**Background**

Training workshops, laboratories and small assembly cells need a robot that moves light parts on an ordinary bench. They buy it from dealers, who also install and repair it. We need a five-axis bench robot arm with a motorised two-finger hand. Its controller and amplifiers stand in a separate cabinet.

**Goals**

- Reach 410 mm from the shoulder axis to the wrist's pitch axis.
- Pick parts off the bench top 220 to 350 mm from the waist axis, hand pointing down, over 270° of waist travel.
- Carry 2 kg at the tool face, hand included, with that face down. With the hand level, hold a 0.5 kg part.
- Turn at 80°/s at the shoulder, 120°/s at the elbow and 150°/s at the other axes, or faster.
- Repeat a position within ±0.05 mm.
- Grip parts 5 to 40 mm wide with at least 60 N per finger.
- When power fails, keep the grip and let no axis drop under the arm's own weight.
- Know its position at switch-on after three months without power.
- Let a dealer change any joint's motor or drive parts with hand tools.

**Constraints**

- 800 a year.
- At most 20 kg. Bench space 300 x 200 mm, mated cable plugs aside. Upper arm at most 190 mm wide.
- Bolted to the bench with M8; tool face to ISO 9409-1-31.5-4-M5.
- Four 4 mm air hoses at 5 bar and the hand's wiring must reach the forearm, with nothing loose between base and forearm.
- Dry indoor use, IP30.
- The maker is a small machine builder. Tooling must suit short runs, and a small team assembles by hand.

---

**What hangs on the shoulder**

The worst steady load is the arm stretched level with 2 kg hanging from the wrist. I estimate 5.1 kg for the upper arm with its drives, 1.9 kg for the forearm and 0.9 kg for the wrist. About the shoulder, 9.81 × (2 × 0.41 + 0.9 × 0.41 + 1.9 × 0.325 + 5.1 × 0.125) gives about 24 N m. The elbow sees about 6 N m.

The 410 mm splits into 250 and 160 mm. Equal links of 205 mm look tidier, but I want the shoulder and elbow motors inside the upper arm. The shoulder's swing room and a wall take the first 88 mm, and a wall and the forearm's swing take the last 69 mm. A 205 mm link leaves 48 mm for two 40 mm motors. With 250 mm their shafts stand 46 mm apart, which leaves 6 mm between the motors.

With the hand down, the fingers' lower edge is 183 mm below the wrist axis. The shoulder is 300 mm above the bench, so the wrist works 117 mm below it. The stretched arm then reaches √(410² − 117²) = 393 mm from the waist axis. With the elbow folded to 120° it comes in to 185 mm.

**Motors beside the joints, not on them**

A motor in line with its reducer saves a belt. But the 50 W motor is 88 mm long, and the reducer's mounting face is already 54 mm from the arm's middle. That side alone would reach about 150 mm. So the motors lie across the arm's box, and 6 mm toothed belts run under a cover 30 mm high. The upper arm is 2 × (54 + 30) = 168 mm wide.

I choose strain wave reducers because gear backlash would spoil the repeatability. At the shoulder a size 17 unit is rated at 24 N m, which the steady load alone uses up, so it gets size 20, rated at 40 N m. Assuming 70 % efficiency, or 50 % at the lightly loaded waist, the drives give:

- Waist: 0.16 × 50 × 80/30 × 0.5 = 10.7 N m. The stretched arm has about 0.8 kg m², so 180°/s takes about a quarter of a second, before the drive's own inertia.
- Shoulder: 0.16 × 160 × 56/30 × 0.7 = 33 N m against 24. At 90°/s the motor turns at 4,480 rpm, just under its 4,500 limit.
- Elbow: 0.16 × 100 × 40/30 × 0.7 = 15 N m against 6.
- Pitch and roll: 0.048 × 100 × 0.7 = 3.4 N m each, from 15 W motors and size 11 reducers.

The pitch axis limits what the hand holds level. A 0.5 kg part at 176 mm, the hand and the wrist's own weight make about 2 N m. The full 2 kg held level would make about 3.4 N m, which uses the whole rating and leaves nothing for acceleration. I therefore allow 2 kg only with the flange down, and 0.8 kg in level fingers.

**Hoses through the joints**

Three bundles climb the arm: motor wires 5.8 mm across, hoses with the hand's wires 10.6 mm, and encoder wires 5.6 mm. At the waist, a closed cup reducer has no way through its middle, and bundles led round it would have to wrap and unwrap over 300°. I take a hollow size 25 unit instead. It is far stronger than the waist needs, but its 29 mm bore takes an acetal liner of 24 mm bore, which the bundles fill to about 31 %. The price is drag on a large, fast shaft. I order it without lip seals and with at most 0.03 N m of bearing drag, which the supplier must confirm.

At shoulder, elbow and wrist an input shaft fills the reducer's middle. A one-sided joint would leave the cables no way through, so each joint is a hub between two cheeks. The reducer sits on the right. On the left a hollow trunnion in a ball bearing passes the cables, with a 33 mm bore at shoulder and elbow and 15 mm at the wrist. The bearing slides in its hub, so only the reducer fixes the joint sideways.

The hoses end at the forearm, and a short coiled lead runs on to the hand. The wires and hoses lie loose in braid so that they can twist. At the elbow the hoses turn 120° over 246 mm, or 488° per metre, against an estimated limit near 500. That margin is thin, so the hose maker must confirm the limit or the free length must grow. At the shoulder the hoses have only 212 mm, so they must be tied there with the joint at mid-travel, to turn no more than 90° either way.

**Castings, covers and small pieces**

Base, shoulder, upper arm, forearm and wrist housing are sand castings in A356, with 1.2° of draft on most faces and 2 to 3 mm left on most machined ones. Milling the upper arm from solid would start from a 12 kg block (352 × 118 × 108 mm). Pressure dies need longer runs than 800 a year. The covers are ABS in simple moulds, with walls of 2 to 2.5 mm. The belt motors' plates and the cable brackets are laser-cut steel. Caps and trunnions are turned from 6061, and input shafts from C45 with ground seats.

Beyond the software limits, a steel dog at shoulder, elbow and pitch runs in a curved slot with rubber at its ends. It meets the rubber after half a degree and metal at 2.3°. At the waist two steel blocks meet through rubber buffers.

**The hand**

A 0.7 N m gear motor turns a pinion of 5 mm pitch radius between two racks: 0.7 / 0.005 = 140 N, or 70 N per finger. The fingers open from 1 to 45 mm. At the 120 N peak a fingertip 45 mm from its rack twists the jaw with 5.4 N m. Screw friction should not carry that, so each jaw's post is let into a groove under its rack.

**Putting it together and opening it again**

The waist reducer, motor and belt go into the base first, then the waist plate and shoulder. The upper arm slides over the shoulder's hub. Its reducer enters from the right, and its output is bolted through the still empty left bore before the trunnion closes it. Elbow and wrist follow the same way. The roll drive is built on the bench and goes in as one unit. Then come harnesses, covers and hand.

The belt motors slide on slotted plates, 2.5 mm in and 1 mm out, so belts go on without prising. The shoulder and elbow belts lie behind one cover with four screws. The waist's motor and belt are reached only from below, with the arm off its studs. Its reducer lifts out upward once that belt is slipped off, the hoses, the harness's contacts and the liner's mouth are taken off below, and the shoulder is removed.

**Check against the brief**

- Reach: met, 410 mm. Bench pick-up: met, 185 to 393 mm in front. The waist turns 300°, and at the ends of the 270° asked for, the hand clears the base from 220 mm outward.
- Payload: met, 2 kg flange down and 0.8 kg in level fingers.
- Speeds: met by motor speed, at 180, 90, 135, 180 and 210°/s from waist to roll. Waist, shoulder and roll then run above their motors' rated 3,000 rpm, so the torque left at full speed is to be tested. Lifting 24 N m at 80°/s takes 24 × 1.4 / 0.7 = 48 W of the shoulder motor's 50, so its torque curve must be checked before release.
- Repeatability: to be tested.
- Grip: opening met, 1 to 45 mm. Force not shown: a part 22 mm below the racks tips them in 37 mm of guide, and an assumed friction of 0.15 leaves 70 / (1 + 2 × 0.15 × 22 / 37) = 59 N of the 60. At a fingertip, 45 mm to the side of its rack, the twist leaves only about 45 N. The gear motor must give about 1 N m, and the force is then to be tested.
- Power failure: met if the shoulder's brake holds 24 / 299 = 0.08 N m, half its motor's rated torque; the supplier must confirm it. Waist, shoulder, elbow, pitch and grip have spring brakes. Roll has none, so an off-centre load may turn it. The fingers' own weight makes only 0.01 N m there (0.1 kg at 12 mm), but the supplier must state what torque back-drives the reducer.
- Position memory: met by calculation. The encoders draw 0.2 mA, or 0.44 Ah in three months, and each of the five lithium cells holds about 2 Ah.
- Dealer repair: met, though work on the waist's motor means unbolting the arm, its reducer means taking the shoulder off as well, and a shoulder, elbow or pitch reducer comes out only once the cables in its trunnion are freed.
- Mass: met by the budget of 17.6 kg against 20, to be confirmed on the scales.
- Size: met. The foot is 247 × 178 mm, 259 mm long over the air unions, of the 300 × 200 allowed, and the upper arm is 168 mm wide, of 190.
- Bench fixing: met, four M8 studs 205 × 152 mm apart. The shoulder's 92 N m peak pulls each of two studs with about 300 N (92 / 0.152 / 2), or about twice that with the arm upright and its push 300 mm up, against a proof load near 21 kN.
- Tool face: met, with four M5 on 31.5 mm, a 40 mm boss and a 20 mm recess.
- Air and wiring: the route is met, with nothing loose below the forearm and unions rated 10 bar for the 5 asked. Hose life at shoulder and elbow is to be tested.
- IP30: to be tested with the probe.
- Volume and tooling: tooling met, with sand castings, simple moulds and hand assembly. Whether a small team can build 16 a week (800 / 50) isn't shown; the assembly hours must be worked out.

design.py (build123d, millimetres) builds the pieces and their assembly, and ends with product, the parts list, where each made piece names the folder of its shop programs. Its other words: bodies: what moves as one, the first standing still; joins: how the copies of a body hold; joints: a tree, each at 0 in the pose drawn; stops: copies that meet at the end of a range; couples: gears, screws, belts and cables; order: each copy with the way it comes from, and how far; show: about six seconds of the product at work; stands: false if it is held, hung or bolted down; mounted: what a wall, door or bench holds; carries: the load of its use; yearly: how many are made in a year; spec: the ratings, loads, sizes and flows of such a product; drives: what moves each axis; tools: tool points with their payload; harnesses: wires and cables with their ends, holds and runs, cut to length; tolerances: datums, sizes and fits that matter, by piece. Part 1 of 4:

FILE: design.py
"""Five-axis bench arm, 2 kg payload, 410 mm reach, with a motorised two-finger hand."""
import math
from collections import Counter, defaultdict, namedtuple
from functools import cache

from build123d import *


# ---------------------------------------------------------------- axes
SHOULDER_Z, UPPER_L, FORE_L, WRIST_L = 300, 250, 160, 72
POSE = {"J1": -11, "J2": 55, "J3": 38, "J5": 87, "J6": 11}
TRAVEL = {"J1": (-150, 150), "J2": (-60, 120), "J3": (-110, 120), "J5": (-90, 90), "J6": (-200, 200)}

# ---------------------------------------------------------------- general sizes
STOCK, DRAFT, LEAD_IN, PLAY = 2, 1.2, 0.4, 0.04  # machining stock, casting draft, chamfer, clearance of spigots
LIGHT_PRESS, SNUG = 0.006, 0.01  # ISO 286: journals k5; H6/h5 where a pilot centres a wave generator or a bearing's ring slides
DOWEL_PRESS = 0.02  # the hole that holds an ISO 2338 m6 dowel is reamed under size
END_PLAY, FLOAT, SPOT_FACE = 0.2, 0.5, 1.5  # along an input shaft; beside a fork's support bearing; under a screw on a raw casting
SHELL, SEAM = 2.5, 0.3  # wall of the covers, half the gap between two
SHUT_OFF, EDGE_BREAK = 3.5, 0.3  # lean of the faces on which a mould's halves meet; chamfer on cut edges that a hand meets
PITCH = {2.5: 0.45, 3: 0.5, 4: 0.7, 5: 0.8, 6: 1, 8: 1.25}
CLEAR = {2.5: 2.9, 3: 3.4, 4: 4.5, 5: 5.5, 6: 6.6, 8: 9}
HEAD = {2.5: 4.5, 3: 5.5, 4: 7, 5: 8.5, 6: 10, 8: 13}
COUNTERBORE, CLOSE_COUNTERBORE = 5.3, 5  # for M2.5; the close one stays inside the seat of the roll reducer's O-ring
LANE, TIE_SLOT = 9, (2.5, 5)  # the motors', the tool's and the encoders' bundles lie side by side, each on a bridge of its own
LANES, TIE_SLOTS = [-LANE, 0, LANE], [-LANE / 2, LANE / 2]
UP, DOWN, FRONT, REAR, LEFT, RIGHT = (0, 0, 1), (0, 0, -1), (1, 0, 0), (-1, 0, 0), (0, 1, 0), (0, -1, 0)

# ---------------------------------------------------------------- base
BASE_R, BASE_TOP, DECK_Z, BASE_REAR, BASE_HALF, BASE_WALL = 81, 166.5, 160, -155, 66, 6
ROOF_X, ROOF_Z, ROOF_EDGE = -55, 120, 22  # the roof falls from this x to this height at the rear
FOOT_X, FOOT_HALF, FOOT_T, FOOT_CORNER, FOOT_DRAFT = (-165, 82), 89, 15, 7, 2
COLLAR_BLEND, FOOT_BLEND = 4, 2.5
STUD_X, STUD_Y, STUD_L = (-142, 63), 76, 30  # the studs' length above the bench
SOLE_X, SOLE_Z = (-126, 51), 2  # the foot stands on its four corners
VALVE_HOLES = [(-140, s * 47, 130) for s in (1, -1)]  # blind threads in the roof for a valve set
VALVE_BOSS_D, VALVE_BOSS_Z = 16, 116  # they end in bosses under the roof
RELIEF_X, RELIEF_Z, RELIEF_Y = (-104, -12), 21, 81  # hand hold between the feet
WELL_D, WELL_Z, WELL_FLOOR = 146, 142, 8  # seat of the waist reducer
FLOOR_X, FLOOR_SIZE, FLOOR_Z, SHEET = -38.5, (231, 153, 45), 5, 2  # bottom plate
PANEL_X, PANEL_Z, PANEL_T, PANEL_SIZE, PANEL_WINDOW = -151, 64, 3, (116, 91, 4), (99, 87, 5.5)
SOCKET_Y, SOCKET_Z, SOCKET_BOLTS, SOCKET_D, SOCKET_FLANGE, BOOT_END = 27, 43, 33, 38, (42, 3), 104
UNION_Y, UNION_Z, PORT_Z = (40, 20, 0, -20), 86, 101
PORT_THREAD, PORT_SHANK, PORT_END = (5, 0.5), 6, 8  # valve sockets to IEC 61076-2-105, M5 x 0.5, each with a nut behind the panel
WAIST_MOTOR_Z, MOTOR_PLATE_T = 95, 3
WAIST_BOSSES = [(x, s * y) for x, y in ((-52, 34), (-26, 50)) for s in (1, -1)]
BASE_POST_D, CORE_CORNER = 13, 8  # slim posts and cored rear corners freeze with the walls that feed them
OUTER_EARTH = (-53, 37)
BASE_EARTH, PANEL_EARTH, SHOULDER_EARTH, ARM_EARTH, FORE_EARTH, WRIST_EARTH = (-118, 36), (0, 72), (-5, 200), (58, -22), (126, 15), (29.5, 10.5)  # earth screws
STOP_X, STOP_H, STOP_SCREWS, BUFFER_R, BUFFER_SIZE = (59, 71), 17, [(65, 5.5), (65, -5.5)], 65, (14, 16, 12)  # the waist's stop

# ---------------------------------------------------------------- shoulder
DRUM_Z, DRUM_R, CROWN_R, CROWN_Z, CROWN_EDGE = 168, 78, 72.5, 365, 55
NECK_HALF, HEAD_R, LEDGE_Z, LEDGE_ANGLE, THROAT_X, NECK_TOE, SHOULDER_EDGE, NECK_ROOT = 41.5, 62, 222, 26, 40, 62, 3.5, 2
WAIST_R, TURN_R, TURN_Z, SPIGOT_D = 71.5, 68, 172, 100  # waist plate and the shoulder's foot
SHOULDER_BOLTS, SHOULDER_DOWEL, SHOULDER_FOOT = [(x, y) for x in (-38, 38) for y in (-47, 47)], (-59, 0), 8
COLUMN_HALF, COLUMN_Y, COLUMN_WALL, HUB_R, HUB_Y = 35.5, (-30.5, 36), 7.5, 45, 41
LUG_X, LUG_Y, LUG_Z = 6, 72.5, 194  # side screws of the front cover
TAB_T, TAB_W, LAP, LAP_WALL, LAP_PLAY = 1.5, 10, 3, 1.2, 0.1  # they also hold a tab of the rear cover; along the seam the front cover laps under the rear one
BROW_X = HUB_R - SPOT_FACE  # seat of the front cover's upper screw, between the arm's cheeks
POST_X, POST_Y, POST_Z, REAR_PULL = -67, 20, 305, 35  # screws of the rear cover, and the slope on which it lifts off
BACK_X, CELL_D, CELL_L, CELL_PITCH, CELL_Z = -34, 17, 33, 22, 190  # batteries
HOLDER_H, HOLDER_BACK, HOLDER_LEDGE, CLIP_WALL, CLIP_BORE, CLIP_MOUTH, HOOK = 20, 2.2, 1.5, 1.4, 16.4, 15.4, (8, 7.8, 1.5)
BOARD_SIZE, BOARD_Z, BOARD_HOLES, SPACER_L = (66, 38, 1.6), 258, [(-22, 6), (22, 6)], 6
BOARD_SOCKETS, BOARD_TAP, LEAD_SLOT_Z = [(12 * k, -14) for k in range(2, -3, -1)], (-5, 12), 285

# ---------------------------------------------------------------- upper arm
ARM_R, ARM_HALF, ARM_BLEND, ARM_Y, ARM_WALL, ARM_COVER_H = 59, 43.5, 40, 54, 6, 30
SWING_R, SWING_LIP, SWING_Y, FORK_Y = 82, 80.5, 44, 46.5  # gaps for the shoulder and the elbow
BOX_END = [(175, ARM_HALF), (186, 21), (186, -16.5), (169, -ARM_HALF)]  # its lower slope stands back from the folded forearm
ARM_SCREWS = [(x, s * 34.5) for x in (40, 209) for s in (1, -1)]
PLATE_SLOTS = [(x, z) for x in (-13, 13) for z in (-35, 35)]
TRANSPORT_HOLE, LIP_R = (142, -38.5), 3  # blind thread for the transport bracket; the box's lip toward the shoulder
TRANSPORT_BOSS_D, MOTOR_WINDOW = 18, 30  # the thread's boss ends level with the motors' window
RAIL_SCREWS, RAIL_TIES, RAIL_W = (72, 194), (93, 117), 27  # cable rail

# ---------------------------------------------------------------- forearm and wrist
ELBOW_R, ELBOW_Y, NOSE_R, FORE_Y, FORE_COVER_H, FORE_SHELL = 46, 45, 38.5, 40, 21, 2
SLOT_X, SLOT_Y, SLOT_R, BAY_X = 102, 34, 10.5, (54, 97.5)  # fork of the wrist, milled to leave it 2 all round; motor bay
ARROW_X, ARROW_ANGLE = 51.5, 33  # step of the covers, which clears the folded upper arm
FORE_SCREWS, HORN_SCREWS, HORN_X = [(119, 32.5), (119, -32.5)], [(35, 38.5), (35, -38.5)], 26
OVALS, OVAL, OVAL_WINDOW = [(96, 29), (90.5, -28.5)], (33, 13), (26, 6.5)
PITCH_SLOTS, FORE_TIES, HAND_SOCKET = [(6, -22), (6, 22)], [(116, z) for z in LANES], (175, -7)
ELBOW_TIES, ELBOW_TIE_Y = [polar(22, a) for a in (-23, 0, 23)], -17.4  # a key reaches their screws through the bearing's seat
AIR_X, AIR_Z, AIR_SCREW_X = (77, 90.5), 22.5, (102, 111)
AIR_OVALS = [(87, s * AIR_Z) for s in (1, -1)]  # the left cover's windows lie over the air outlets
WRIST_SIZE, WRIST_TOP, WRIST_END, WRIST_RING, DOME_Z, DOME_EDGE = (77, 64, 29), 28, -49, -42, 52, 22.5
WRIST_Y, WRIST_BOSS_R, WRIST_SCREW_X, ROLL_MOTOR_Z = 32, 27, 30, -33
WRIST_TIE_Y, ROLL_DOWEL = 9.5, 60  # place of the cable's bracket; angle of the roll drive's dowel

# ---------------------------------------------------------------- tool flange (ISO 9409-1-31.5-4-M5) and hand
RING_D, RING_Z, RING_H, FLANGE_T = 78, 2, 21.5, 11
ISO_PCD, ISO_BOSS, ISO_RECESS, ISO_DEPTH, TOOL_ROOM = 31.5, 40, 20, 6, 73  # the boss stands in a groove that takes a tool's collar
HAND_D, HAND_FLATS, HAND_CORNER, SLEEVE_Z, SLEEVE_SCREW_Z = 77, 55, 5.5, (-78, -12), (-20, -62, -71)
HAND_WALL, SEAT_WALL, HAND_CAVITY = 2.4, 2.1, (43, 57, 8.5)  # the sleeve as extruded and at its milled ends; the plugs' pockets
BLOCK_TOP, GRIP_MOTOR_Z, ADAPTER_END, LEAD_AT, HAND_DOWEL = -59, -72.7, -23, (-10, -33), (13, -14.5)
GUIDE_SIZE, GUIDE_T, RACK_H, RACK_BACK, RACK_L = (43, 52, 3), 10, 7, 14, 53
MODULE, PINION_TEETH, RACK_STOP_X = 0.5, 20, 10.2
JAW_Y, JAW_SIZE, FINGER_SIZE, PAD_T, STROKE = 34, (23.5, 11, 22.5), (48, 9, 14), 1, (-18, 4)
TENON_W, TENON_H, TENON_PLAY = 5, 2, 0.1  # the jaw's post is let into a groove under its rack, whose flanks take the twist of the grip
TENON_X = (JAW_SIZE[0] - TENON_W) / 2

# ---------------------------------------------------------------- drives
Gear = namedtuple("Gear", "size flange thick body length step pcd bolts screw pilot out out_pcd out_bolts out_screw shaft seal nipple ratio rated peak")
GEAR20 = Gear(20, 93, 8, 72, 28, 5, 82, 8, 5, 58, 45, 32, 8, 6, 8, (66, 1.5), 24.5, 160, 40, 92)
GEAR17 = Gear(17, 79, 8, 63, 28, 4, 71, 6, 4, 48, 38, 27, 6, 5, 8, (56, 1.5), 19, 100, 24, 54)
GEAR11 = Gear(11, 54, 5, 40, 18, 3, 47, 6, 3, 33, 24, 14.5, 6, 2.5, 5, (37, 1), 13, 100, 5, 11)
HOLLOW = Gear(25, 115, 9, 90, 21, 4, 102, 12, 4, 42, 76, 57, 12, 4, 35, None, 51, 50, 39, 98)  # chosen for its bore, in which the harness twists
HOLLOW_DEPTH, HOLLOW_END, HOLLOW_BORE, HOLLOW_PCD, HOLLOW_WAVE = 27.5, 33.5, 29, 35.5, 62
WAIST_PORTS, ACCESS_D = [polar(HOLLOW.nipple, s * 30) for s in (1, -1)], 12  # its nipple and vent; with J1 at zero each lies under a hole behind the front shoulder cover
Motor = namedtuple("Motor", "side length pilot shaft reach pcd screw neck")  # neck: the shaft up to its shoulder
MOTOR50, MOTOR15B, MOTOR15 = Motor(40, 88, 30, 8, 25, 46, 4, 8), Motor(28, 70, 20, 5, 18, 32, 2.5, 6), Motor(28, 54, 20, 5, 18, 32, 2.5, 6)
NECK_L, MOTOR_KEY_Z = 8.5, 16.7
Belt = namedtuple("Belt", "teeth driven driver width plane")  # plane: its middle, above the motor's flange
BELTS = {"J1": Belt(120, 80, 30, 6, 13), "J2": Belt(154, 56, 30, 6, 20.5), "J3": Belt(128, 40, 30, 6, 20.5), "J5": Belt(106, 24, 24, 4, 14.8)}
BELT_PITCH, BELT_LAND, BELT_BACK, BELT_TOOTH = 2, 0.25, 0.4, 0.7
SLIDE_IN, TAKE_UP = 2.5, 1  # travel of a motor on its slots
BEARINGS = {"6808": (40, 52, 7), "6804": (20, 32, 7), "688": (8, 16, 4), "686": (6, 13, 5), "685": (5, 11, 3), "684": (4, 9, 4)}
LIP_SEALS = {8: (12, 3), 6: (10, 2), 5: (9, 2)}  # outside and width, by shaft
Input = namedtuple("Input", "inner inner_z outer outer_z cap seat seat_z end")  # seat: the pulley's, from a shoulder at seat_z
BIG_INPUT, SMALL_INPUT = Input("686", -17, "688", 3.5, 11, 6, 11.5, 25), Input("684", -11, "685", 2.5, 8, 4, NECK_L, 18)
COLLAR_W, UNDERCUT_W, UNDERCUT_DEPTH = 1, 1, 0.1  # an input shaft's collar; the grinding wheel's run-out at its shoulders
KEY_W, KEY_L, KEY_SEAT, KEY_WAY, KEYED_FROM = 2, 10, 1.2, 1, 6  # DIN 6885 A keys; thinner shafts have a flat
FLAT, PULLEY_HUB, PULLEY_WEB, WAVE_SCREW_Z = 0.5, 18, 6, -3
Stop = namedtuple("Stop", "radius side pin pad pad_h pad_t plate screw pitch")  # side: the dog's, along the fork
BIG_STOP, SMALL_STOP = Stop(35, -1, 12, 14.5, 8, 5.5, (14, 50, 7), 5, 36), Stop(21.5, 1, 6, 8, 5, 3.5, (7.5, 28, 4), 3, 20)
Pivot = namedtuple("Pivot", "bearing depth spigot bore flange thick pcd screw stop")
BIG_PIVOT, SMALL_PIVOT = Pivot("6808", 20, 53, 33, 76, 4, 66, 4, BIG_STOP), Pivot("6804", 15, 33, 15, 50, 3, 42, 3, SMALL_STOP)
STOP_MARGIN, STOP_GIVE, DOG_PLAY = 0.5, 1.8, 0.3  # degrees from the software limit to the pad, and on to the metal; room beside a dog


# ================================================================ features
Cut = namedtuple("Cut", "kind at out size depth through", defaults=[False])  # drill, tap, ream, bore, pocket or face, from the points at, against out


def facing(at, out):
    """The plane at a point that looks along out."""
    return Plane(origin=at, x_dir=LEFT if out[0] else FRONT, z_dir=out)


def polar(r, angle):
    return r * math.cos(math.radians(angle)), r * math.sin(math.radians(angle))


def ring(at, out, pcd, count, start=None):
    """Points of a bolt circle; they straddle the plane's x axis unless a start angle is given."""
    start = 180 / count if start is None else start
    return [tuple(facing(at, out).from_local_coords(polar(pcd / 2, start + 360 * k / count))) for k in range(count)]


def machine(cuts):
    """Takes holes, seats, pockets and faces out of the piece that is being built."""
    for cut in cuts:
        if isinstance(cut.size, tuple):
            tool = prism(rounded(*cut.size), -cut.depth, 0)
        else:
            r, deep = cut.size / 2, -cut.depth
            wall = [(r + LEAD_IN, 0), (r, -LEAD_IN), (r, deep)] if cut.kind == "bore" else [(r, 0), (r, deep)]
            if cut.kind == "tap" and not cut.through:
                core = r - PITCH[cut.size] / 2
                wall += [(core, deep), (core, deep - 2 * PITCH[cut.size])]
            tool = revolved([(0, 0), *wall, (0, wall[-1][1])])
        add([facing(at, cut.out).location * tool for at in cut.at], mode=Mode.SUBTRACT)


def rounded(width, height, radius=0, at=(0, 0)):
    with BuildSketch() as outline:
        with Locations(at):
            if 2 * radius == width:
                SlotOverall(height, width, rotation=90)
            else:
                RectangleRounded(width, height, radius) if radius else Rectangle(width, height)
    return outline.sketch


def span(x0, x1, y0, y1, radius=0):
    return rounded(x1 - x0, y1 - y0, radius, ((x0 + x1) / 2, (y0 + y1) / 2))


def disc(radius, *centres):
    with BuildSketch() as outline:
        with Locations(*centres or [(0, 0)]):
            Circle(radius)
    return outline.sketch


def polygon(points, radius=0):
    area = sum(a[0] * b[1] - a[1] * b[0] for a, b in zip(points, [*points[1:], points[0]]))
    with BuildSketch() as outline:
        Polygon(*(points if area > 0 else points[::-1]), align=None)
        if radius:
            fillet(outline.vertices(), radius)
    return outline.sketch


def both_sides(points):
    """An outline from its upper half."""
    return [*points, *[(x, -y) for x, y in reversed(points) if y]]


def prism(outline, start, end, plane=Plane.XY, taper=0):
    with BuildPart() as solid:
        for face in (plane.offset(start) * outline).faces():
            way = plane.z_dir * math.copysign(1, end - start)
            extrude(face if face.normal_at().dot(way) > 0 else -face, amount=abs(end - start), taper=taper)
    return solid.part


def across(outline, y0, y1):
    """An outline in x and z, drawn out along y."""
    return prism(outline, -y1, -y0, Plane.XZ)


def wedge(y0, y1, pull, draft=DRAFT, reach=100, length=400):
    """The room between two faces across y that lean in from the parting of a casting."""
    lean = reach * math.tan(math.radians(draft))
    plane = Plane(origin=(0, 0, 0), x_dir=LEFT, z_dir=Vector(LEFT).cross(Vector(pull)))
    return prism(polygon(both_sides([(y0, 0), (y0 + lean, reach), (y1 - lean, reach), (y1, 0)])), -length, length, plane)


def revolved(points):
    """A round body from its half section (radius, z)."""
    with BuildPart() as solid:
        revolve(Plane.XZ * polygon(points), Axis.Z)
    return solid.part


def boss(at, out, d, height, draft):
    return facing(at, out).location * revolved([(0, 0), (d / 2, 0), (d / 2 - height * math.tan(math.radians(draft)), height), (0, height)])


def stepped(z, *steps, bore=False, edge=LEAD_IN):
    """The line (radius, z) of a shaft or bore from z upward through steps (diameter, to z), with its outer corners chamfered."""
    way, line = (-1 if bore else 1), []
    for k, (d, top) in enumerate(steps):
        low, high = [min(edge, max(way * (d - steps[n][0]) / 4, 0)) if 0 <= n < len(steps) else edge for n in (k - 1, k + 1)]
        line += [(d / 2 - way * low, z)] * (low > 0) + [(d / 2, z + low), (d / 2, top - high)] + [(d / 2 - way * high, top)] * (high > 0)
        z = top
    return line


def section(outside, inside=None):
    """The half section of a turned piece."""
    return Plane.XZ * polygon([*outside, *(inside[::-1] if inside else [(0, outside[-1][1]), (0, outside[0][1])])])


def hexagon(flats, turn=0):
    with BuildSketch() as outline:
        RegularPolygon(flats / 2, 6, major_radius=False, rotation=turn)
    return outline.sketch


def oval(length, width, *centres):
    with BuildSketch() as outline:
        with Locations(*centres or [(0, 0)]):
            SlotOverall(length, width)
    return outline.sketch


def level_edges(builder, z):
    return [e for e in builder.edges() if all(abs((e @ t).Z - z) < 1e-3 for t in (0, 0.5, 1))]


def pitch_radius(teeth):
    return teeth * BELT_PITCH / (2 * math.pi)


def centres(belt):
    """Distance between the pulleys that a belt of whole teeth gives."""
    r1, r2, distance = pitch_radius(belt.driven), pitch_radius(belt.driver), belt.teeth
    for _ in range(8):
        a = math.asin((r1 - r2) / distance)
        distance = (belt.teeth * BELT_PITCH - r1 * (math.pi + 2 * a) - r2 * (math.pi - 2 * a)) / (2 * math.cos(a))
    return distance


MOTOR_X = {"J1": -centres(BELTS["J1"]), "J2": centres(BELTS["J2"]), "J3": UPPER_L - centres(BELTS["J3"]), "J5": FORE_L - centres(BELTS["J5"])}

# Curved slots of the hard stops. Their angles run from +x toward -z, as seen from the left.
# At each end the dog squeezes a pad by a fifth, and then lands on the step under the pad.
Slot = namedtuple("Slot", "at radius start end width depth stop pads")


def pad_offset(stop):
    """From the middle of a pad's seat to the dog that touches the pad."""
    return stop.pin / 2 + stop.pad_t - stop.pad / 2


def stop_slot(at, stop, depth, start, end):
    over, back = STOP_MARGIN + STOP_GIVE - math.degrees(DOG_PLAY / stop.radius), math.degrees(pad_offset(stop) / stop.radius)
    pads = [Pos(polar(stop.radius, a + s * (STOP_MARGIN + back))) * Rot(0, 0, a + s * (STOP_MARGIN + back / 2 - 90)) for a, s in ((start, -1), (end, 1))]
    return Slot(at, stop.radius, start - over, end + over, stop.pin + 2 * DOG_PLAY, depth, stop, [facing(at, LEFT).location * pad for pad in pads])


def cut_slot(slot):
    with BuildSketch() as outline:
        with BuildLine(mode=Mode.PRIVATE):
            arc = CenterArc((0, 0), slot.radius, slot.start, slot.end - slot.start)
        SlotArc(arc.edge(), slot.width)
    add(prism(outline.sketch, 0, -slot.depth, facing(slot.at, LEFT)), mode=Mode.SUBTRACT)
    machine([Cut("pocket", [pad.position for pad in slot.pads], LEFT, slot.stop.pad, slot.stop.pad_h)])


def hub_seat(d, z):
    """The keyway or flat by which a shaft drives a hub."""
    return Cut("pocket", [(d / 2, 0, z)], FRONT, *(((KEY_W, KEY_L, KEY_W / 2), KEY_SEAT) if d >= KEYED_FROM else ((12, 4.4, 2.1), FLAT)))


def gear_bolts(gear, z, own):
    """A reducer's bolt circle: the two that hold it by themselves, or the rest, which hold its cap too."""
    return [p for k, p in enumerate(ring((0, 0, z), UP, gear.pcd, gear.bolts)) if (k % (gear.bolts // 2) == 1) == own]


def fork_cuts(x, y, gear, pivot, thick):
    """A fork's two cheeks: the reducer's seat on the right, the trunnion's on the left."""
    right, left, stop = (x, -y, 0), (x, y, 0), pivot.stop
    dog = (x + stop.side * stop.radius, y, 0)
    return {"gear seat": Cut("bore", [right], RIGHT, gear.body, thick, True),
            "gear screws": Cut("tap", ring(right, RIGHT, gear.pcd, gear.bolts), RIGHT, gear.screw, thick, True),
            "trunnion seat": Cut("bore", [left], LEFT, pivot.spigot, thick, True),
            "trunnion screws": Cut("tap", ring(left, LEFT, pivot.pcd, 4), LEFT, pivot.screw, thick, True),
            "dog seat": Cut("ream", [dog], LEFT, stop.pin, thick, True),
            "dog screws": Cut("tap", ring(dog, LEFT, stop.pitch, 2), LEFT, stop.screw, thick, True)}


def hub_cuts(z, fork_y, right, left, gear, pivot, wall):
    """The hub between the cheeks: the seat of the reducer's output on the right, and on the left the bore in which the support bearing floats."""
    face, seat, outer = gear.length - fork_y, fork_y - pivot.depth - FLOAT, BEARINGS[pivot.bearing][1]
    return {"output seat": Cut("bore", [(0, -right, z)], RIGHT, gear.out, right + face),
            "output screws": Cut("drill", ring((0, face, z), RIGHT, gear.out_pcd, gear.out_bolts), RIGHT, CLEAR[gear.out_screw], wall + 1, True),
            "cable way": Cut("pocket", [(0, left, z)], LEFT, outer - 2, left - seat + 9, True),
            "bearing seat": Cut("bore", [(0, left, z)], LEFT, outer + SNUG, left - seat),
            "screw face": Cut("pocket", [(0, face + wall + 2, z)], LEFT, gear.out_pcd + HEAD[gear.out_screw] + 3, 2)}


# ================================================================ base
def base_plan(inset, rear, corner=0):
    r, half = BASE_R - 0.5 - inset, BASE_HALF - inset
    angle = math.degrees(math.atan2(half, rear) - math.acos(r / math.hypot(rear, half)))
    with BuildSketch() as plan:
        with BuildLine():
            Polyline(polar(r, angle), (rear, half), (rear, -half), polar(r, -angle))
            ThreePointArc(polar(r, -angle), (r, 0), polar(r, angle))
        make_face()
        if corner:
            fillet(plan.vertices().group_by(Axis.X)[0], corner)
    return plan.sketch


def base_side(inset):
    with BuildSketch() as side:
        with BuildLine():
            Polyline((BASE_REAR - 1, ROOF_Z - 1.4 * inset), (BASE_REAR - 1, -10), (90, -10), (90, DECK_Z - inset), (ROOF_X, DECK_Z - inset))
            TangentArc((ROOF_X, DECK_Z - inset), (BASE_REAR - 1, ROOF_Z - 1.4 * inset), tangent=(-1, 0))
        make_face()
    return side.sketch


@cache
def base_form():
    x0, x1 = RELIEF_X
    side = [(-180, -STOCK), (-180, FOOT_T), (x0 - 1, FOOT_T), (x0 + 6, RELIEF_Z + 5), (x1 - 6, RELIEF_Z + 5), (x1 + 1, FOOT_T), (100, FOOT_T), (100, -STOCK)]
    hump = across(polygon(side, 3), -100, 100)
    with BuildPart() as foot:
        add(prism(span(*FOOT_X, -FOOT_HALF, FOOT_HALF, FOOT_CORNER), -STOCK, 30, taper=FOOT_DRAFT))
        add(hump, mode=Mode.INTERSECT)
        fillet(foot.edges().sort_by_distance((FOOT_X[0], 0, FOOT_T))[0], 1.5)
    with BuildPart() as blended:  # the foot's blend stops at its front edge and at the studs' washers
        add(prism(base_plan(-FOOT_BLEND - 1, BASE_REAR - FOOT_BLEND - 1), -STOCK, 2 * BASE_TOP, taper=1.05))
        add(prism(span(FOOT_X[0], BASE_R + 0.3, -100, 100), -STOCK, 2 * BASE_TOP, taper=1.05), mode=Mode.INTERSECT)
        add([boss((STUD_X[0], s * STUD_Y, 0), UP, 16.4, 2 * FOOT_T, -1.05) for s in (1, -1)], mode=Mode.SUBTRACT)
    with BuildPart() as form:
        add(prism(base_plan(0, BASE_REAR), 0, BASE_TOP, taper=1.05))
        add(across(base_side(0), -90, 90), mode=Mode.INTERSECT)
        fillet(form.edges().sort_by_distance((BASE_REAR, 0, ROOF_Z))[0], ROOF_EDGE)
        fillet([e for e in form.edges() if e.center().Z > 1 and abs((e % 0).Y) < 0.99], 5)
        add(boss((0, 0, 0), UP, 2 * BASE_R, BASE_TOP + STOCK, 1.05))
        fillet(form.edges().sort_by_distance((-BASE_R, 0, DECK_Z))[0], COLLAR_BLEND)
        add(hump)
        fillet(form.edges().sort_by_distance((BASE_REAR, 0, FOOT_T))[0], FOOT_BLEND)
        add(blended.part, mode=Mode.INTERSECT)
        add(foot.part)
    return form.part


@cache
def base_core():
    x0, x1 = RELIEF_X
    with BuildPart() as core:
        add(prism(base_plan(BASE_WALL - 0.5, BASE_REAR + 10, CORE_CORNER), -STOCK, DECK_Z, taper=1.3))
        add(across(base_side(BASE_WALL), -90, 90), mode=Mode.INTERSECT)
        fillet([e for e in core.edges() if min((e @ 0).Z, (e @ 1).Z) > 100], 4)
        add(prism(disc(WELL_D / 2 + BASE_WALL - 0.5) + span(-45, 90, -90, 90), WELL_Z - WELL_FLOOR, DECK_Z), mode=Mode.SUBTRACT)
        add([boss((x, y, VALVE_BOSS_Z), UP, VALVE_BOSS_D, 25, -5) for x, y, _ in VALVE_HOLES], mode=Mode.SUBTRACT)
        add([boss((x, y, WELL_Z), DOWN, BASE_POST_D, WELL_Z - WAIST_MOTOR_Z - MOTOR_PLATE_T + STOCK, DRAFT) for x, y in [*WAIST_BOSSES, BASE_EARTH]], mode=Mode.SUBTRACT)
        add(boss((0, 0, WELL_Z - WELL_FLOOR), UP, HOLLOW.body - 2 * STOCK, 12, 2))
        add(boss((0, 0, WELL_Z + STOCK), UP, WELL_D - 2 * STOCK, BASE_TOP - WELL_Z, 2))
        add(prism(span(*FOOT_X, -100, 100, 7), -STOCK, -25, taper=5))
        add(prism(span(FOOT_X[0] - 12, PANEL_X + 4, -63, 63, 5), -STOCK, PANEL_Z + PANEL_SIZE[1] / 2 + 0.5, taper=DRAFT) - base_form())
        add(prism(rounded(PANEL_SIZE[0] + 1, PANEL_SIZE[1] + 1, 4.5, (0, PANEL_Z)), BASE_REAR - 5, PANEL_X, Plane.YZ))
        add(prism(rounded(*PANEL_WINDOW, (0, PANEL_Z)), PANEL_X, PANEL_X + 20, Plane.YZ))
        for s in (1, -1):
            low, high = sorted((s * RELIEF_Y, s * 100)), sorted((s * (RELIEF_Y + 1), s * 98))
            loft([Plane.XY.offset(-STOCK) * span(x0 - 1, x1 + 1, *low), Plane.XY.offset(RELIEF_Z) * span(x0 + 9, x1 - 9, *high)], ruled=True)
    return core.part


BASE_CUTS = {
    "underside": Cut("face", [(sum(FOOT_X) / 2, 0, -STOCK)], DOWN, (254, 182), STOCK),
    "plate recess": Cut("pocket", [(FLOOR_X, 0, 0)], DOWN, (FLOOR_SIZE[0] + 1, FLOOR_SIZE[1] + 1, FLOOR_SIZE[2]), FLOOR_Z),
    "rear relief": Cut("pocket", [(FOOT_X[0] + 5, 0, 0)], DOWN, (44, 124, 11), SOLE_Z),
    "side reliefs": Cut("pocket", [(sum(SOLE_X) / 2, s * (FOOT_HALF - 6), 0) for s in (1, -1)], DOWN, (SOLE_X[1] - SOLE_X[0], 36, 11), SOLE_Z),
    "plate screws": Cut("tap", [(x, s * y, FLOOR_Z) for x, y in ((59, 58), (-112, 70.5)) for s in (1, -1)], DOWN, 3, 6),
    "stud holes": Cut("drill", [(x, s * STUD_Y, 0) for x in STUD_X for s in (1, -1)], DOWN, CLEAR[8], FOOT_T, True),
    "locating edges": Cut("pocket", [(26, s * (FOOT_HALF + 10), 0) for s in (1, -1)], DOWN, (64, 24, 11), 9),
    "bosses": Cut("pocket", [(x, y, WAIST_MOTOR_Z + MOTOR_PLATE_T - STOCK) for x, y in [*WAIST_BOSSES, BASE_EARTH]], DOWN, 15, STOCK),
    "motor plate screws": Cut("tap", [(x, y, WAIST_MOTOR_Z + MOTOR_PLATE_T) for x, y in WAIST_BOSSES], DOWN, 4, 8),
    "earth screw": Cut("tap", [(*BASE_EARTH, WAIST_MOTOR_Z + MOTOR_PLATE_T)], DOWN, 4, 9),
    "top": Cut("face", [(0, 0, BASE_TOP + STOCK)], UP, (160, 160), STOCK),
    "well": Cut("pocket", [(0, 0, BASE_TOP)], UP, WELL_D, BASE_TOP - WELL_Z),
    "gear seat": Cut("bore", [(0, 0, WELL_Z)], UP, HOLLOW.body, WELL_FLOOR, True),
    "gear screws": Cut("tap", ring((0, 0, WELL_Z), UP, HOLLOW.pcd, HOLLOW.bolts), UP, HOLLOW.screw, WELL_FLOOR, True),
    "stop screws": Cut("drill", [(-x, y, WELL_Z) for x, y in STOP_SCREWS], UP, CLEAR[5], WELL_FLOOR, True),
    "stop screw seat": Cut("pocket", [(-STOP_SCREWS[0][0], 0, WELL_Z - WELL_FLOOR)], DOWN, (14, 24, 6.5), SPOT_FACE),
    "valve seats": Cut("pocket", [(x, y, z + 6) for x, y, z in VALVE_HOLES], UP, 6, 6),
    "valve screws": Cut("tap", VALVE_HOLES, UP, 4, 8),
    "index mark": Cut("pocket", [(*polar(DRUM_R + 1.2, 247), BASE_TOP)], UP, (1.8, 4, 0.9), 4.5),
    "outer earth": Cut("tap", [(PANEL_X, *OUTER_EARTH)], REAR, 4, 11, True),
    "panel screws": Cut("tap", [(PANEL_X, y, z) for y in (-54, 54) for z in (27, 98)], REAR, 3, 10, True)}


def make_base():  # its cut edges are broken on the mill and drawn sharp
    with BuildPart() as base:
        add(base_form())
        add(base_core(), mode=Mode.SUBTRACT)
        machine(BASE_CUTS.values())
    return base.part


# ================================================================ shoulder
def column_side(inset, foot):
    with BuildSketch() as side:
        add(span(inset - COLUMN_HALF, COLUMN_HALF - inset, foot, SHOULDER_Z))
        add(disc(HUB_R - inset, (0, SHOULDER_Z)))
    return side.sketch


@cache
def shoulder_core():
    with BuildPart() as core:
        add(across(column_side(COLUMN_WALL, TURN_Z - 30), COLUMN_Y[0] + 13, COLUMN_Y[1] - COLUMN_WALL))
        add(wedge(COLUMN_Y[0] + 13, COLUMN_Y[1] - COLUMN_WALL, FRONT), mode=Mode.INTERSECT)
        fillet([e for e in core.edges() if abs(e.center().X) > 1 and e.center().Z > TURN_Z and abs((e % 0.5).Y) < 0.5], 2.5)
        add(across(disc(HUB_R - 2, (0, SHOULDER_Z)), HUB_Y - SHOULDER_SLOT.depth - 3, 70), mode=Mode.SUBTRACT)
        add(across(disc(22, (0, SHOULDER_Z)), 0, 70))
        add(wedge(-70, 68, FRONT), mode=Mode.INTERSECT)
        add(across(polygon([(0, TURN_Z - 29), (50, TURN_Z - 26), (50, 400), (-50, 400), (-50, TURN_Z - 26)]), -80, 80), mode=Mode.INTERSECT)
    return core.part


@cache
def shoulder_form():
    lean = 80 * math.tan(math.radians(DRAFT))
    low, high = TURN_Z - STOCK - 1, TURN_Z + 11
    with BuildPart() as column:
        add(across(column_side(0, TURN_Z), *COLUMN_Y))
        add(wedge(*COLUMN_Y, FRONT), mode=Mode.INTERSECT)
        add(across(disc(HUB_R - 1, (0, SHOULDER_Z)), 0, HUB_Y + 4))
        add(wedge(-60, HUB_Y + STOCK + 0.5, FRONT), mode=Mode.INTERSECT)
    with BuildPart() as form:
        add(prism(disc(TURN_R), low, high))
        add(across(polygon([(0, low), (80, low + lean), (80, high - lean), (0, high), (-80, high - lean), (-80, low + lean)]), -80, 80), mode=Mode.INTERSECT)
        add(column.part)
        for s in (1, -1):
            lug = span(*sorted((s * (LUG_Y - 10), s * (LUG_Y + 1.5))), TURN_Z + 2, LUG_Z + 6, 2)
            add([prism(lug, 0, reach, Plane.YZ, 2) for reach in (LUG_X + 5, -4)])
            add(boss((-30, s * POST_Y, POST_Z), REAR, 12, -POST_X - 30 + 1.5, 2))
    return form.part


SHOULDER_CUTS = {
    "underside": Cut("face", [(0, 0, TURN_Z - 3)], DOWN, (140, 140), 3),
    "spigot recess": Cut("bore", [(0, 0, TURN_Z)], DOWN, SPIGOT_D, 2.3),
    "bolt holes": Cut("drill", [(x, y, TURN_Z) for x, y in SHOULDER_BOLTS], DOWN, CLEAR[5], 10, True),
    "dowel hole": Cut("ream", [(*SHOULDER_DOWEL, TURN_Z)], DOWN, 5, 11, True),
    "greasing holes": Cut("pocket", [(x, y, TURN_Z) for x, y in WAIST_PORTS], DOWN, ACCESS_D, 11.5, True),
    **{f"{side} bolt seats": Cut("pocket", [(x, s * 64, TURN_Z + SHOULDER_FOOT + 7) for x, y in SHOULDER_BOLTS if y * s > 0], (0, s, 0), (24, 14, 5.5), 23) for side, s in (("left", 1), ("right", -1))},
    "hub face": Cut("face", [(0, HUB_Y + 3, SHOULDER_Z)], LEFT, (2 * HUB_R + 4, 2 * HUB_R + 2), 3),
    "gear face": Cut("pocket", [(0, COLUMN_Y[0], SHOULDER_Z)], RIGHT, GEAR20.body + 6, 2.5),
    **hub_cuts(SHOULDER_Z, ARM_Y, -COLUMN_Y[0] - 2.5, HUB_Y, GEAR20, BIG_PIVOT, 7),
    "left lug": Cut("face", [(LUG_X, LUG_Y + 1.5, LUG_Z - 7)], LEFT, (30, 30), 1.5),
    "left lug screw": Cut("tap", [(LUG_X, LUG_Y, LUG_Z)], LEFT, 3, 10, True),
    "right lug": Cut("face", [(LUG_X, -LUG_Y - 1.5, LUG_Z - 7)], RIGHT, (30, 30), 1.5),
    "right lug screw": Cut("tap", [(LUG_X, -LUG_Y, LUG_Z)], RIGHT, 3, 10, True),
    "brow seat": Cut("pocket", [(HUB_R, 0, SHOULDER_Z)], FRONT, 14, SPOT_FACE),
    "brow screw": Cut("tap", [(BROW_X, 0, SHOULDER_Z)], FRONT, 3, COLUMN_WALL - SPOT_FACE + 0.5, True),
    "hand hole": Cut("pocket", [(COLUMN_HALF, 5, 236)], FRONT, (40, 58, 12), COLUMN_WALL, True),
    "earth seat": Cut("pocket", [(COLUMN_HALF, SHOULDER_EARTH[0], SHOULDER_EARTH[1] + 6)], FRONT, (12, 24, 5.5), SPOT_FACE),
    "earth screw": Cut("tap", [(COLUMN_HALF - SPOT_FACE, *SHOULDER_EARTH)], FRONT, 4, COLUMN_WALL - SPOT_FACE, True),
    "battery face": Cut("pocket", [(-COLUMN_HALF, 3, 228)], REAR, (92, 82, 11), COLUMN_HALF + BACK_X),
    "lead slot": Cut("pocket", [(-HUB_R, -BOARD_TAP[0], LEAD_SLOT_Z)], REAR, (26, 10, 4.5), 15, True),
    "holder screws": Cut("tap", [(BACK_X, y, CELL_Z - HOLDER_LEDGE + HOLDER_H / 2) for y in (-CELL_PITCH, CELL_PITCH)], REAR, 3, 7),
    "board spacers": Cut("tap", [(BACK_X, y, BOARD_Z + z) for y, z in BOARD_HOLES], REAR, 3, 7),
    "post ends": Cut("face", [(POST_X - 1.5, 0, POST_Z)], REAR, (56, 14), 1.5),
    "post screws": Cut("tap", [(POST_X, s * POST_Y, POST_Z) for s in (1, -1)], REAR, 3, 8)}
SHOULDER_SLOT = stop_slot((0, HUB_Y, SHOULDER_Z), BIG_STOP, 12, TRAVEL["J2"][0] + 90, TRAVEL["J2"][1] + 90)


def make_shoulder_body():
    with BuildPart() as body:
        add(shoulder_form())
        add(shoulder_core(), mode=Mode.SUBTRACT)
        machine(SHOULDER_CUTS.values())
        cut_slot(SHOULDER_SLOT)
    return body.part


def ledge(x, inset):
    slope = math.tan(math.radians(LEDGE_ANGLE))
    return x, LEDGE_Z - slope * x - inset * math.hypot(1, slope)


def beyond_seam(way):
    return across(polygon([(way * SEAM, DRUM_Z), (way * 100, DRUM_Z + 1), (way * 100, 400), (way * SEAM, 400)]), -100, 100)


def shoulder_drum(inset):
    with BuildPart() as drum:
        with BuildSketch(Plane.YZ) as half:
            with BuildLine():
                rest = Polyline((DRUM_R - inset, DRUM_Z - 1), (0, DRUM_Z - 1), (0, CROWN_Z - inset), (CROWN_R - inset, CROWN_Z - inset - 4))
                TangentArc(rest @ 0, rest @ 1, tangent=(0, 1))
            make_face()
            fillet(half.vertices().sort_by(Axis.Y)[-2], CROWN_EDGE - inset)
        revolve(axis=Axis.Z)
    return drum.part


@cache
def rear_skin(inset):
    """A domed drum, cut back to a neck above two sloping ledges."""
    with BuildPart() as cheeks:
        add(across(polygon([ledge(-95, inset), ledge(0, inset), (0, 390), (-95, 390)]), -95, 95))
        add(wedge(inset - NECK_HALF, NECK_HALF - inset, FRONT), mode=Mode.SUBTRACT)
        fillet([e for e in cheeks.edges() if abs(e.center().Y) < NECK_HALF and abs((e % 0).X) > 0.5 and e.center().Z < SHOULDER_Z], NECK_ROOT + inset)
    with BuildPart() as skin:
        add(shoulder_drum(inset) & beyond_seam(-1))
        add(cheeks.part, mode=Mode.SUBTRACT)
        drum = shoulder_drum(inset).shell()
        fillet([e for e in skin.edges() if drum.distance_to(e @ 0.5) < 0.01 and cheeks.part.distance_to(e @ 0.5) < 0.01], SHOULDER_EDGE - inset)
    return skin.part


@cache
def front_skin(inset):
    """The drum under its ledge, and the neck with a throat that lets the arm reach down."""
    head, throat, top, foot = HEAD_R - inset, THROAT_X - inset, CROWN_Z + 1 - inset, inset + 0.4
    chin = (throat, SHOULDER_Z - math.sqrt(head ** 2 - throat ** 2))
    with BuildSketch() as side:
        with BuildLine():
            Polyline(chin, ledge(throat, foot), ledge(NECK_TOE, foot), ledge(NECK_TOE, foot + 6), ledge(-1, foot + 6), (-1, top))
            TangentArc((head, SHOULDER_Z), (-1, top), tangent=(0, 1))
            RadiusArc((head, SHOULDER_Z), chin, head)
        make_face()
        fillet(side.vertices().sort_by_distance((*chin, 0))[0], 40 + inset)
        fillet(side.vertices().sort_by_distance((*ledge(throat, foot), 0))[0], 38 + inset)
    with BuildPart() as neck:
        add(across(side.sketch, -60, 60) & beyond_seam(1) & wedge(inset - NECK_HALF, NECK_HALF - inset, FRONT))
        fillet([e for e in neck.edges() if abs(e.center().Y) > 30 and e.center().X > 1 and e.center().Z > ledge(e.center().X, foot + 1)[1]], SHOULDER_EDGE - inset)
        add(shoulder_drum(inset) + prism(disc(100), DRUM_Z, SHOULDER_Z), mode=Mode.INTERSECT)
    with BuildPart() as skin:
        add(shoulder_drum(inset) & beyond_seam(1))
        add(across(polygon([ledge(-5, inset), ledge(95, inset), (95, 390), (-5, 390)]), -95, 95), mode=Mode.SUBTRACT)
        fillet([e for e in skin.edges() if e.center().X > 1 and e.center().Z > DRUM_Z + 1], SHOULDER_EDGE - inset)
        add(neck.part)
        if not inset:
            x, z = ledge(THROAT_X / 2, 0)
            fillet([skin.edges().sort_by_distance((x, s * NECK_HALF, z))[0] for s in (1, -1)], NECK_ROOT)
    return skin.part


def shoulder_opening(way):
    """The covers' opening round the hub, behind the arm's cheeks; toward the seam its edges lean away from the line of the mould."""
    r, lean = HUB_R + 0.5, SHUT_OFF + REAR_PULL * (way < 0)
    x, z = polar(r, 90 - lean)
    with BuildSketch() as opening:
        add(disc(r, (0, SHOULDER_Z)))
        for s in (1, -1) if way > 0 else (-1,):
            corners = [(-LAP, 0), (x, z), (-LAP, z + (x + LAP) * math.tan(math.radians(lean)))]
            add(polygon([(way * u, SHOULDER_Z + s * v) for u, v in corners]))
    return across(opening.sketch, -60, 60)


@cache
def shoulder_hollow(way):
    """The room inside the front (1) or rear (-1) cover, less the pads of its screws."""
    if way > 0:
        return front_skin(SHELL) - [prism(rounded(12, 10, 2, (s * (LUG_Y + TAB_T + 6.1), LUG_Z)), 1, 30, Plane.YZ, -0.6) for s in (1, -1)]
    return rear_skin(SHELL) - [boss((POST_X, s * POST_Y, POST_Z), REAR, 8, 5, -REAR_PULL - 3) for s in (1, -1)]


FRONT_COVER_CUTS = [cut for s in (1, -1) for cut in (Cut("drill", [(LUG_X, s * (LUG_Y + TAB_T + 2), LUG_Z)], (0, s, 0), CLEAR[3], 2, True),
                                                     Cut("pocket", [(LUG_X, s * (LUG_Y + TAB_T + 6), LUG_Z)], (0, s, 0), 7, 4))]
REAR_COVER_CUTS = [Cut("drill", [(POST_X - 2, s * POST_Y, POST_Z) for s in (1, -1)], REAR, CLEAR[3], 2, True), Cut("pocket", [(POST_X - 8, s * POST_Y, POST_Z) for s in (1, -1)], REAR, 7, 6)]
TAB_HOLES = [Cut("drill", [(LUG_X, s * (LUG_Y + TAB_T + 0.1), LUG_Z)], (0, s, 0), CLEAR[3], TAB_T + 0.2, True) for s in (1, -1)]


def seam_face(inset):
    return front_skin(inset).faces().filter_by(Axis.X).sort_by(Axis.X)[0]


def lap_room(inset, length, spare):
    """The front cover's section at the seam, drawn on to the rear; it leaves out the sides' screws."""
    with BuildPart() as room:
        extrude(seam_face(inset), amount=length, dir=REAR)
        add(across(span(-10, 10, LUG_Z - 4 - spare, LUG_Z + 14 + spare), -100, 100), mode=Mode.SUBTRACT)
    return room.part


def cover_tabs():
    """They grow out of the rear cover's skirt along the line of its mould, and taper toward their tips."""
    tabs, reach, lean = [], 40, math.tan(math.radians(0.6))
    for s in (1, -1):
        sides = [(x, s * (LUG_Y + TAB_T / 2 + k * (TAB_T / 2 - (x + TAB_W / 2) * lean))) for x, k in ((-reach, -1), (TAB_W, -1), (TAB_W, 1), (-reach, 1))]
        with BuildPart() as tab:
            add(across(polygon(both_sides([(-reach, TAB_W / 2 + 0.6), (TAB_W / 2, TAB_W / 2)]), 4), -100, 100))
            add(prism(polygon(sides), -TAB_W, TAB_W), mode=Mode.INTERSECT)
        tabs.append((Pos(LUG_X, 0, LUG_Z) * Rot(0, REAR_PULL, 0) * tab.part) & shoulder_drum(SHELL / 2))
    return tabs


def make_front_shoulder_cover():
    brow = (BROW_X, 0, SHOULDER_Z)
    with BuildPart() as cover:
        add(front_skin(0))
        add(shoulder_hollow(1), mode=Mode.SUBTRACT)
        add(lap_room(LAP_WALL + LAP_PLAY, LAP, 0.5) - lap_room(SHELL, LAP, 0))
        add(shoulder_opening(1), mode=Mode.SUBTRACT)
        add(boss(brow, FRONT, 10, HEAD_R - BROW_X, -0.8) & front_skin(LAP_WALL))
        add(boss((BROW_X + 2, 0, SHOULDER_Z), FRONT, 6.4, HEAD_R - BROW_X, -0.8), mode=Mode.SUBTRACT)
        machine([*FRONT_COVER_CUTS, Cut("drill", [brow], REAR, CLEAR[3], 2, True)])
        add(prism(disc(2.2, polar(DRUM_R + 2, 285)), DRUM_Z, DRUM_Z + 6), mode=Mode.SUBTRACT)  # index mark
    return cover.part


def rear_cover_form():
    with BuildPart() as cover:
        add(rear_skin(0))
        add(shoulder_hollow(-1), mode=Mode.SUBTRACT)
        add(shoulder_opening(-1), mode=Mode.SUBTRACT)
        add(lap_room(LAP_WALL, LAP + SEAM, 0), mode=Mode.SUBTRACT)
        add(cover_tabs())
    return cover.part

def make_rear_shoulder_cover():
    with BuildPart() as cover:
        add(rear_cover_form())
        machine([*REAR_COVER_CUTS, *TAB_HOLES])
    return cover.part


# ================================================================ upper arm
def arm_outline(radius, half, start=0, end=UPPER_L):
    """A disc at the shoulder, blended into a bar with a round end at the elbow."""
    angle = math.degrees(math.asin((half + ARM_BLEND) / (radius + ARM_BLEND)))
    (x, y), run = polar(radius, angle), polar(radius + ARM_BLEND, angle)[0]
    with BuildSketch() as outline:
        with BuildLine():
            ThreePointArc((start + x, y), (start - radius, 0), (start + x, -y))
            RadiusArc((start + x, -y), (start + run, -half), ARM_BLEND)
            Line((start + run, -half), (end, -half))
            ThreePointArc((end, -half), (end + half, 0), (end, half))
            Line((end, half), (start + run, half))
            RadiusArc((start + run, half), (start + x, y), ARM_BLEND)
        make_face()
    return outline.sketch


@cache
def upper_arm_form():
    top, upper, lower, bottom = map(Vector, BOX_END)
    high, low = 2 * top - upper, 2 * bottom - lower
    with BuildPart() as gap:
        add(across(polygon([BOX_END[1], (high.X, high.Y), (320, high.Y), (320, low.Y), (low.X, low.Y), BOX_END[2], (upper.X + 0.6, 0)]), -60, 60))
        add(wedge(-FORK_Y, FORK_Y, UP, -DRAFT), mode=Mode.INTERSECT)
    with BuildPart() as form:
        add(across(arm_outline(ARM_R, ARM_HALF), -60, 60))
        add(wedge(-ARM_Y - 3, ARM_Y + 3, UP), mode=Mode.INTERSECT)
        add(gap.part, mode=Mode.SUBTRACT)
    return form.part


@cache
def upper_arm_core():
    start, end, inner = SWING_R + ARM_WALL, BOX_END[1][0] - 5, ARM_HALF - ARM_WALL
    bay = lambda half, top, bottom: polygon([(start, half), (top, half), (end, 20), (end, -17), (bottom, -half), (start, -half)], 4)
    with BuildSketch() as swing:
        Circle(SWING_R)
        add([span(0, SWING_LIP, -50, 0), span(0, SWING_LIP, ARM_HALF, 50)])
        fillet(swing.vertices().filter_by_position(Axis.Y, ARM_HALF - 1, ARM_HALF + 1).sort_by(Axis.X)[0], LIP_R)
    with BuildPart() as core:
        add(across(swing.sketch, -50, 50))
        add(wedge(-SWING_Y, SWING_Y, UP), mode=Mode.INTERSECT)
        add(across(bay(inner, 171, 166), 8 - ARM_Y, 80))
        fillet([e for e in core.edges() if abs(e.center().Y - 8 + ARM_Y) < 0.01], 2)
        add(boss((*TRANSPORT_HOLE, MOTOR_WINDOW), UP, TRANSPORT_BOSS_D, 10, -5), mode=Mode.SUBTRACT)
        add(across(bay(MOTOR_WINDOW, 175, 172), -80, 0))
        for x, gear in ((0, GEAR20), (UPPER_L, GEAR17)):
            add(across(disc(gear.body / 2 - STOCK, (x, 0)), -80, -20))
            add(boss((x, -20, 0), LEFT, gear.body - 2 * STOCK, 16, 45))
            add(across(disc(BIG_PIVOT.spigot / 2 - STOCK, (x, 0)), -20, 80))
        add(wedge(-78, 78, UP), mode=Mode.INTERSECT)
    return core.part


PLATE_SCREWS = [(MOTOR_X[j] - x, -ARM_Y, z) for j in ("J3", "J2") for x, z in PLATE_SLOTS]
BLIND_PLATE_SCREWS = [PLATE_SCREWS[0], PLATE_SCREWS[3]]  # they end in the box's wall and in the transport boss
J2_FORK, J3_FORK = fork_cuts(0, ARM_Y, GEAR20, BIG_PIVOT, 11.5), fork_cuts(UPPER_L, ARM_Y, GEAR17, BIG_PIVOT, 8)
UPPER_ARM_CUTS = {
    "right face": Cut("face", [(117, -ARM_Y - 3, 0)], RIGHT, (356, 120), 3),
    "left face": Cut("face", [(117, ARM_Y + 3, 0)], LEFT, (356, 120), 3),
    **{f"shoulder {name}": cut for name, cut in J2_FORK.items()},
    **{f"elbow {name}": cut for name, cut in J3_FORK.items()},
    "motor plate screws": Cut("tap", [p for p in PLATE_SCREWS if p not in BLIND_PLATE_SCREWS], RIGHT, 4, 8, True),
    "blind motor plate screws": Cut("tap", BLIND_PLATE_SCREWS, RIGHT, 4, 7.5),
    "right cover screws": Cut("tap", [(x, -ARM_Y, z) for x, z in ARM_SCREWS], RIGHT, 3, 11.5, True),
    "left cover screws": Cut("tap", [(x, ARM_Y, z) for x, z in ARM_SCREWS], LEFT, 3, 11.5, True),
    "rail screws": Cut("tap", [(x, ARM_Y, 0) for x in RAIL_SCREWS], LEFT, 3, 11.5, True),
    "earth screw": Cut("tap", [(ARM_EARTH[0], ARM_Y, ARM_EARTH[1])], LEFT, 4, 11.5, True),
    "index mark": Cut("pocket", [(UPPER_L + 8, -ARM_Y, ARM_HALF + 0.6)], RIGHT, (1.8, 4, 0.9), 7),
    "transport bracket hole": Cut("tap", [(*TRANSPORT_HOLE, ARM_HALF)], UP, 6, 7.5)}


def make_upper_arm():
    with BuildPart() as arm:
        add(upper_arm_form())
        add(upper_arm_core(), mode=Mode.SUBTRACT)
        machine(UPPER_ARM_CUTS.values())
    return arm.part


@cache
def arm_cover_skin(inset):
    """Drafted sides, and a flat face that falls away in a crescent at each end."""
    levels = [(0, ARM_R, ARM_HALF, 0, UPPER_L), (19 - inset / 2, ARM_R - 2, ARM_HALF - 0.6, 0, UPPER_L), (ARM_COVER_H - inset, ARM_HALF - 1, ARM_HALF - 3, 13 - inset / 2, UPPER_L - 12 + inset / 2)]
    with BuildPart() as skin:
        loft([Plane.XY.offset(z) * arm_outline(r - inset, half - inset, start, end) for z, r, half, start, end in levels], ruled=True)
        fillet(level_edges(skin, levels[2][0]), 4.5 - inset)
        fillet(level_edges(skin, levels[1][0]), 6 - inset)
    return skin.part


def screw_wells(spots, height, skin, rib=1.4, floor=3, wall=1.8):
    """Sunk seats for a cover's M3 screws, each tied to the wall beside it."""
    for x, y in spots:
        web = rounded(rib, 12, 0, (x, y + math.copysign(6, y))) if y else rounded(12, rib, 0, (x + math.copysign(6, x), y))
        add((boss((x, y, 0), UP, 6.4 + 2 * wall, height, -0.8) + prism(web, 0, height, taper=-0.8)) & skin)
        add(boss((x, y, floor), UP, 6.4, height, -0.8), mode=Mode.SUBTRACT)
    machine([Cut("drill", [(x, y, floor) for x, y in spots], UP, CLEAR[3], floor)])


def make_arm_cover():
    with BuildPart() as cover:
        add(arm_cover_skin(0))
        add(arm_cover_skin(SHELL), mode=Mode.SUBTRACT)
        screw_wells(ARM_SCREWS, ARM_COVER_H, arm_cover_skin(1))
        add(prism(span(-4, 4, ARM_R - 1.5, ARM_R), 0, 2, taper=0.8))  # a land for the gate, clear of the seat
    return cover.part


# ================================================================ forearm
FORE_TAPER = math.degrees(math.asin((ELBOW_R - NOSE_R) / FORE_L))


def forearm_outline(inset):
    (x0, y0), (x1, y1) = polar(ELBOW_R - inset, 90 - FORE_TAPER), polar(NOSE_R - inset, 90 - FORE_TAPER)
    with BuildSketch() as outline:
        with BuildLine():
            ThreePointArc((x0, y0), (inset - ELBOW_R, 0), (x0, -y0))
            Line((x0, -y0), (FORE_L + x1, -y1))
            ThreePointArc((FORE_L + x1, -y1), (FORE_L + NOSE_R - inset, 0), (FORE_L + x1, y1))
            Line((FORE_L + x1, y1), (x0, y0))
        make_face()
    return outline.sketch


BARREL_R, CHEEK_STOCK = ELBOW_R - 1.6, 2.5


def fork_gap(stock):
    return span(SLOT_X + stock, FORE_L + 2 * NOSE_R, stock - SLOT_Y, SLOT_Y - stock, SLOT_R - stock)


@cache
def forearm_form():
    with BuildPart() as gap:
        add([prism(fork_gap(CHEEK_STOCK), 0, end, taper=-DRAFT) for end in (50, -50)])
    with BuildPart() as form:
        add(across(forearm_outline(0), -50, 50))
        add(wedge(-FORE_Y - CHEEK_STOCK, FORE_Y + CHEEK_STOCK, UP), mode=Mode.INTERSECT)
        add(across(disc(ELBOW_R), -50, 50))
        add(wedge(-ELBOW_Y - CHEEK_STOCK, ELBOW_Y + CHEEK_STOCK, UP), mode=Mode.INTERSECT)
        add(gap.part, mode=Mode.SUBTRACT)
    return form.part


@cache
def forearm_core():
    with BuildPart() as core:
        add(across(forearm_outline(5), -34, 33))
        add(across(span(-60, BAY_X[1], -60, 60), -50, 50), mode=Mode.INTERSECT)
        fillet([e for e in core.edges() if abs((e % 0.5).Y) < 0.5], 2.5)
        add([across(disc(ELBOW_R - 4), *wall) for wall in ((-50, ELBOW_TIE_Y), (ELBOW_Y - FOREARM_SLOT.depth - 3, 50))], mode=Mode.SUBTRACT)
        add(across(polygon(both_sides([(BAY_X[0] - 4, 33), (BAY_X[1], 33)]), 5), 0, 70))
        add(across(rounded(36, 33, 4, (MOTOR_X["J5"], 0)), -70, 0))
        add(across(disc(22), 0, 70))
        add(across(disc(ELBOW_R - 8 - STOCK), -70, -28 - STOCK))
        add(wedge(-66, 68, UP), mode=Mode.INTERSECT)
    return core.part


J5_FORK = fork_cuts(FORE_L, FORE_Y, GEAR11, SMALL_PIVOT, 7)
FOREARM_CUTS = {
    "right barrel face": Cut("face", [(0, -ELBOW_Y - CHEEK_STOCK, 0)], RIGHT, (94, 94), CHEEK_STOCK),
    "left barrel face": Cut("face", [(0, ELBOW_Y + CHEEK_STOCK, 0)], LEFT, (94, 94), CHEEK_STOCK),
    "gear room": Cut("pocket", [(0, -ELBOW_Y, 0)], RIGHT, 2 * ELBOW_R - 16, ELBOW_Y - 28),
    **hub_cuts(0, ARM_Y, 28, ELBOW_Y, GEAR17, BIG_PIVOT, 7),
    **J5_FORK,
    "motor plate screws": Cut("tap", [(MOTOR_X["J5"] + x, -FORE_Y, z) for x, z in PITCH_SLOTS], RIGHT, 3, 7, True),
    "right cover screws": Cut("tap", [(x, -FORE_Y, z) for x, z in FORE_SCREWS], RIGHT, 3, 7, True),
    "left cover screws": Cut("tap", [(x, FORE_Y, z) for x, z in FORE_SCREWS], LEFT, 3, 7, True),
    "right horn screws": Cut("tap", [(x, -FORE_Y, z) for x, z in HORN_SCREWS], RIGHT, 3, 7, True),
    "left horn screws": Cut("tap", [(x, FORE_Y, z) for x, z in HORN_SCREWS], LEFT, 3, 9, True),
    "blind air plate screws": Cut("tap", [(AIR_SCREW_X[0], FORE_Y, s * AIR_Z) for s in (1, -1)], LEFT, 3, 7),
    "air plate screws": Cut("tap", [(AIR_SCREW_X[1], FORE_Y, s * AIR_Z) for s in (1, -1)], LEFT, 3, 7, True),
    "tie mounts": Cut("tap", [(x, FORE_Y, z) for x, z in FORE_TIES], LEFT, 3, 7, True),
    "elbow tie mounts": Cut("tap", [(x, -28, z) for x, z in ELBOW_TIES], RIGHT, 3, 28 + ELBOW_TIE_Y, True),
    "earth screw": Cut("tap", [(FORE_EARTH[0], FORE_Y, FORE_EARTH[1])], LEFT, 3, 7, True)}
FOREARM_SLOT = stop_slot((0, ELBOW_Y, 0), BIG_STOP, 10.5, 180 - TRAVEL["J3"][1], 180 - TRAVEL["J3"][0])


def make_forearm():  # its cut edges are broken on the mill and drawn sharp
    with BuildSketch() as cheek:
        add(span(-60, 220, -60, 60))
        Circle(BARREL_R, mode=Mode.SUBTRACT)
    with BuildPart() as arm:
        add(forearm_form())
        add(forearm_core(), mode=Mode.SUBTRACT)
        add([across(cheek.sketch, FORE_Y, 50), across(cheek.sketch, -50, -FORE_Y)], mode=Mode.SUBTRACT)
        extrude(fork_gap(0), amount=ELBOW_R, both=True, mode=Mode.SUBTRACT)
        machine(FOREARM_CUTS.values())
        cut_slot(FOREARM_SLOT)
    return arm.part
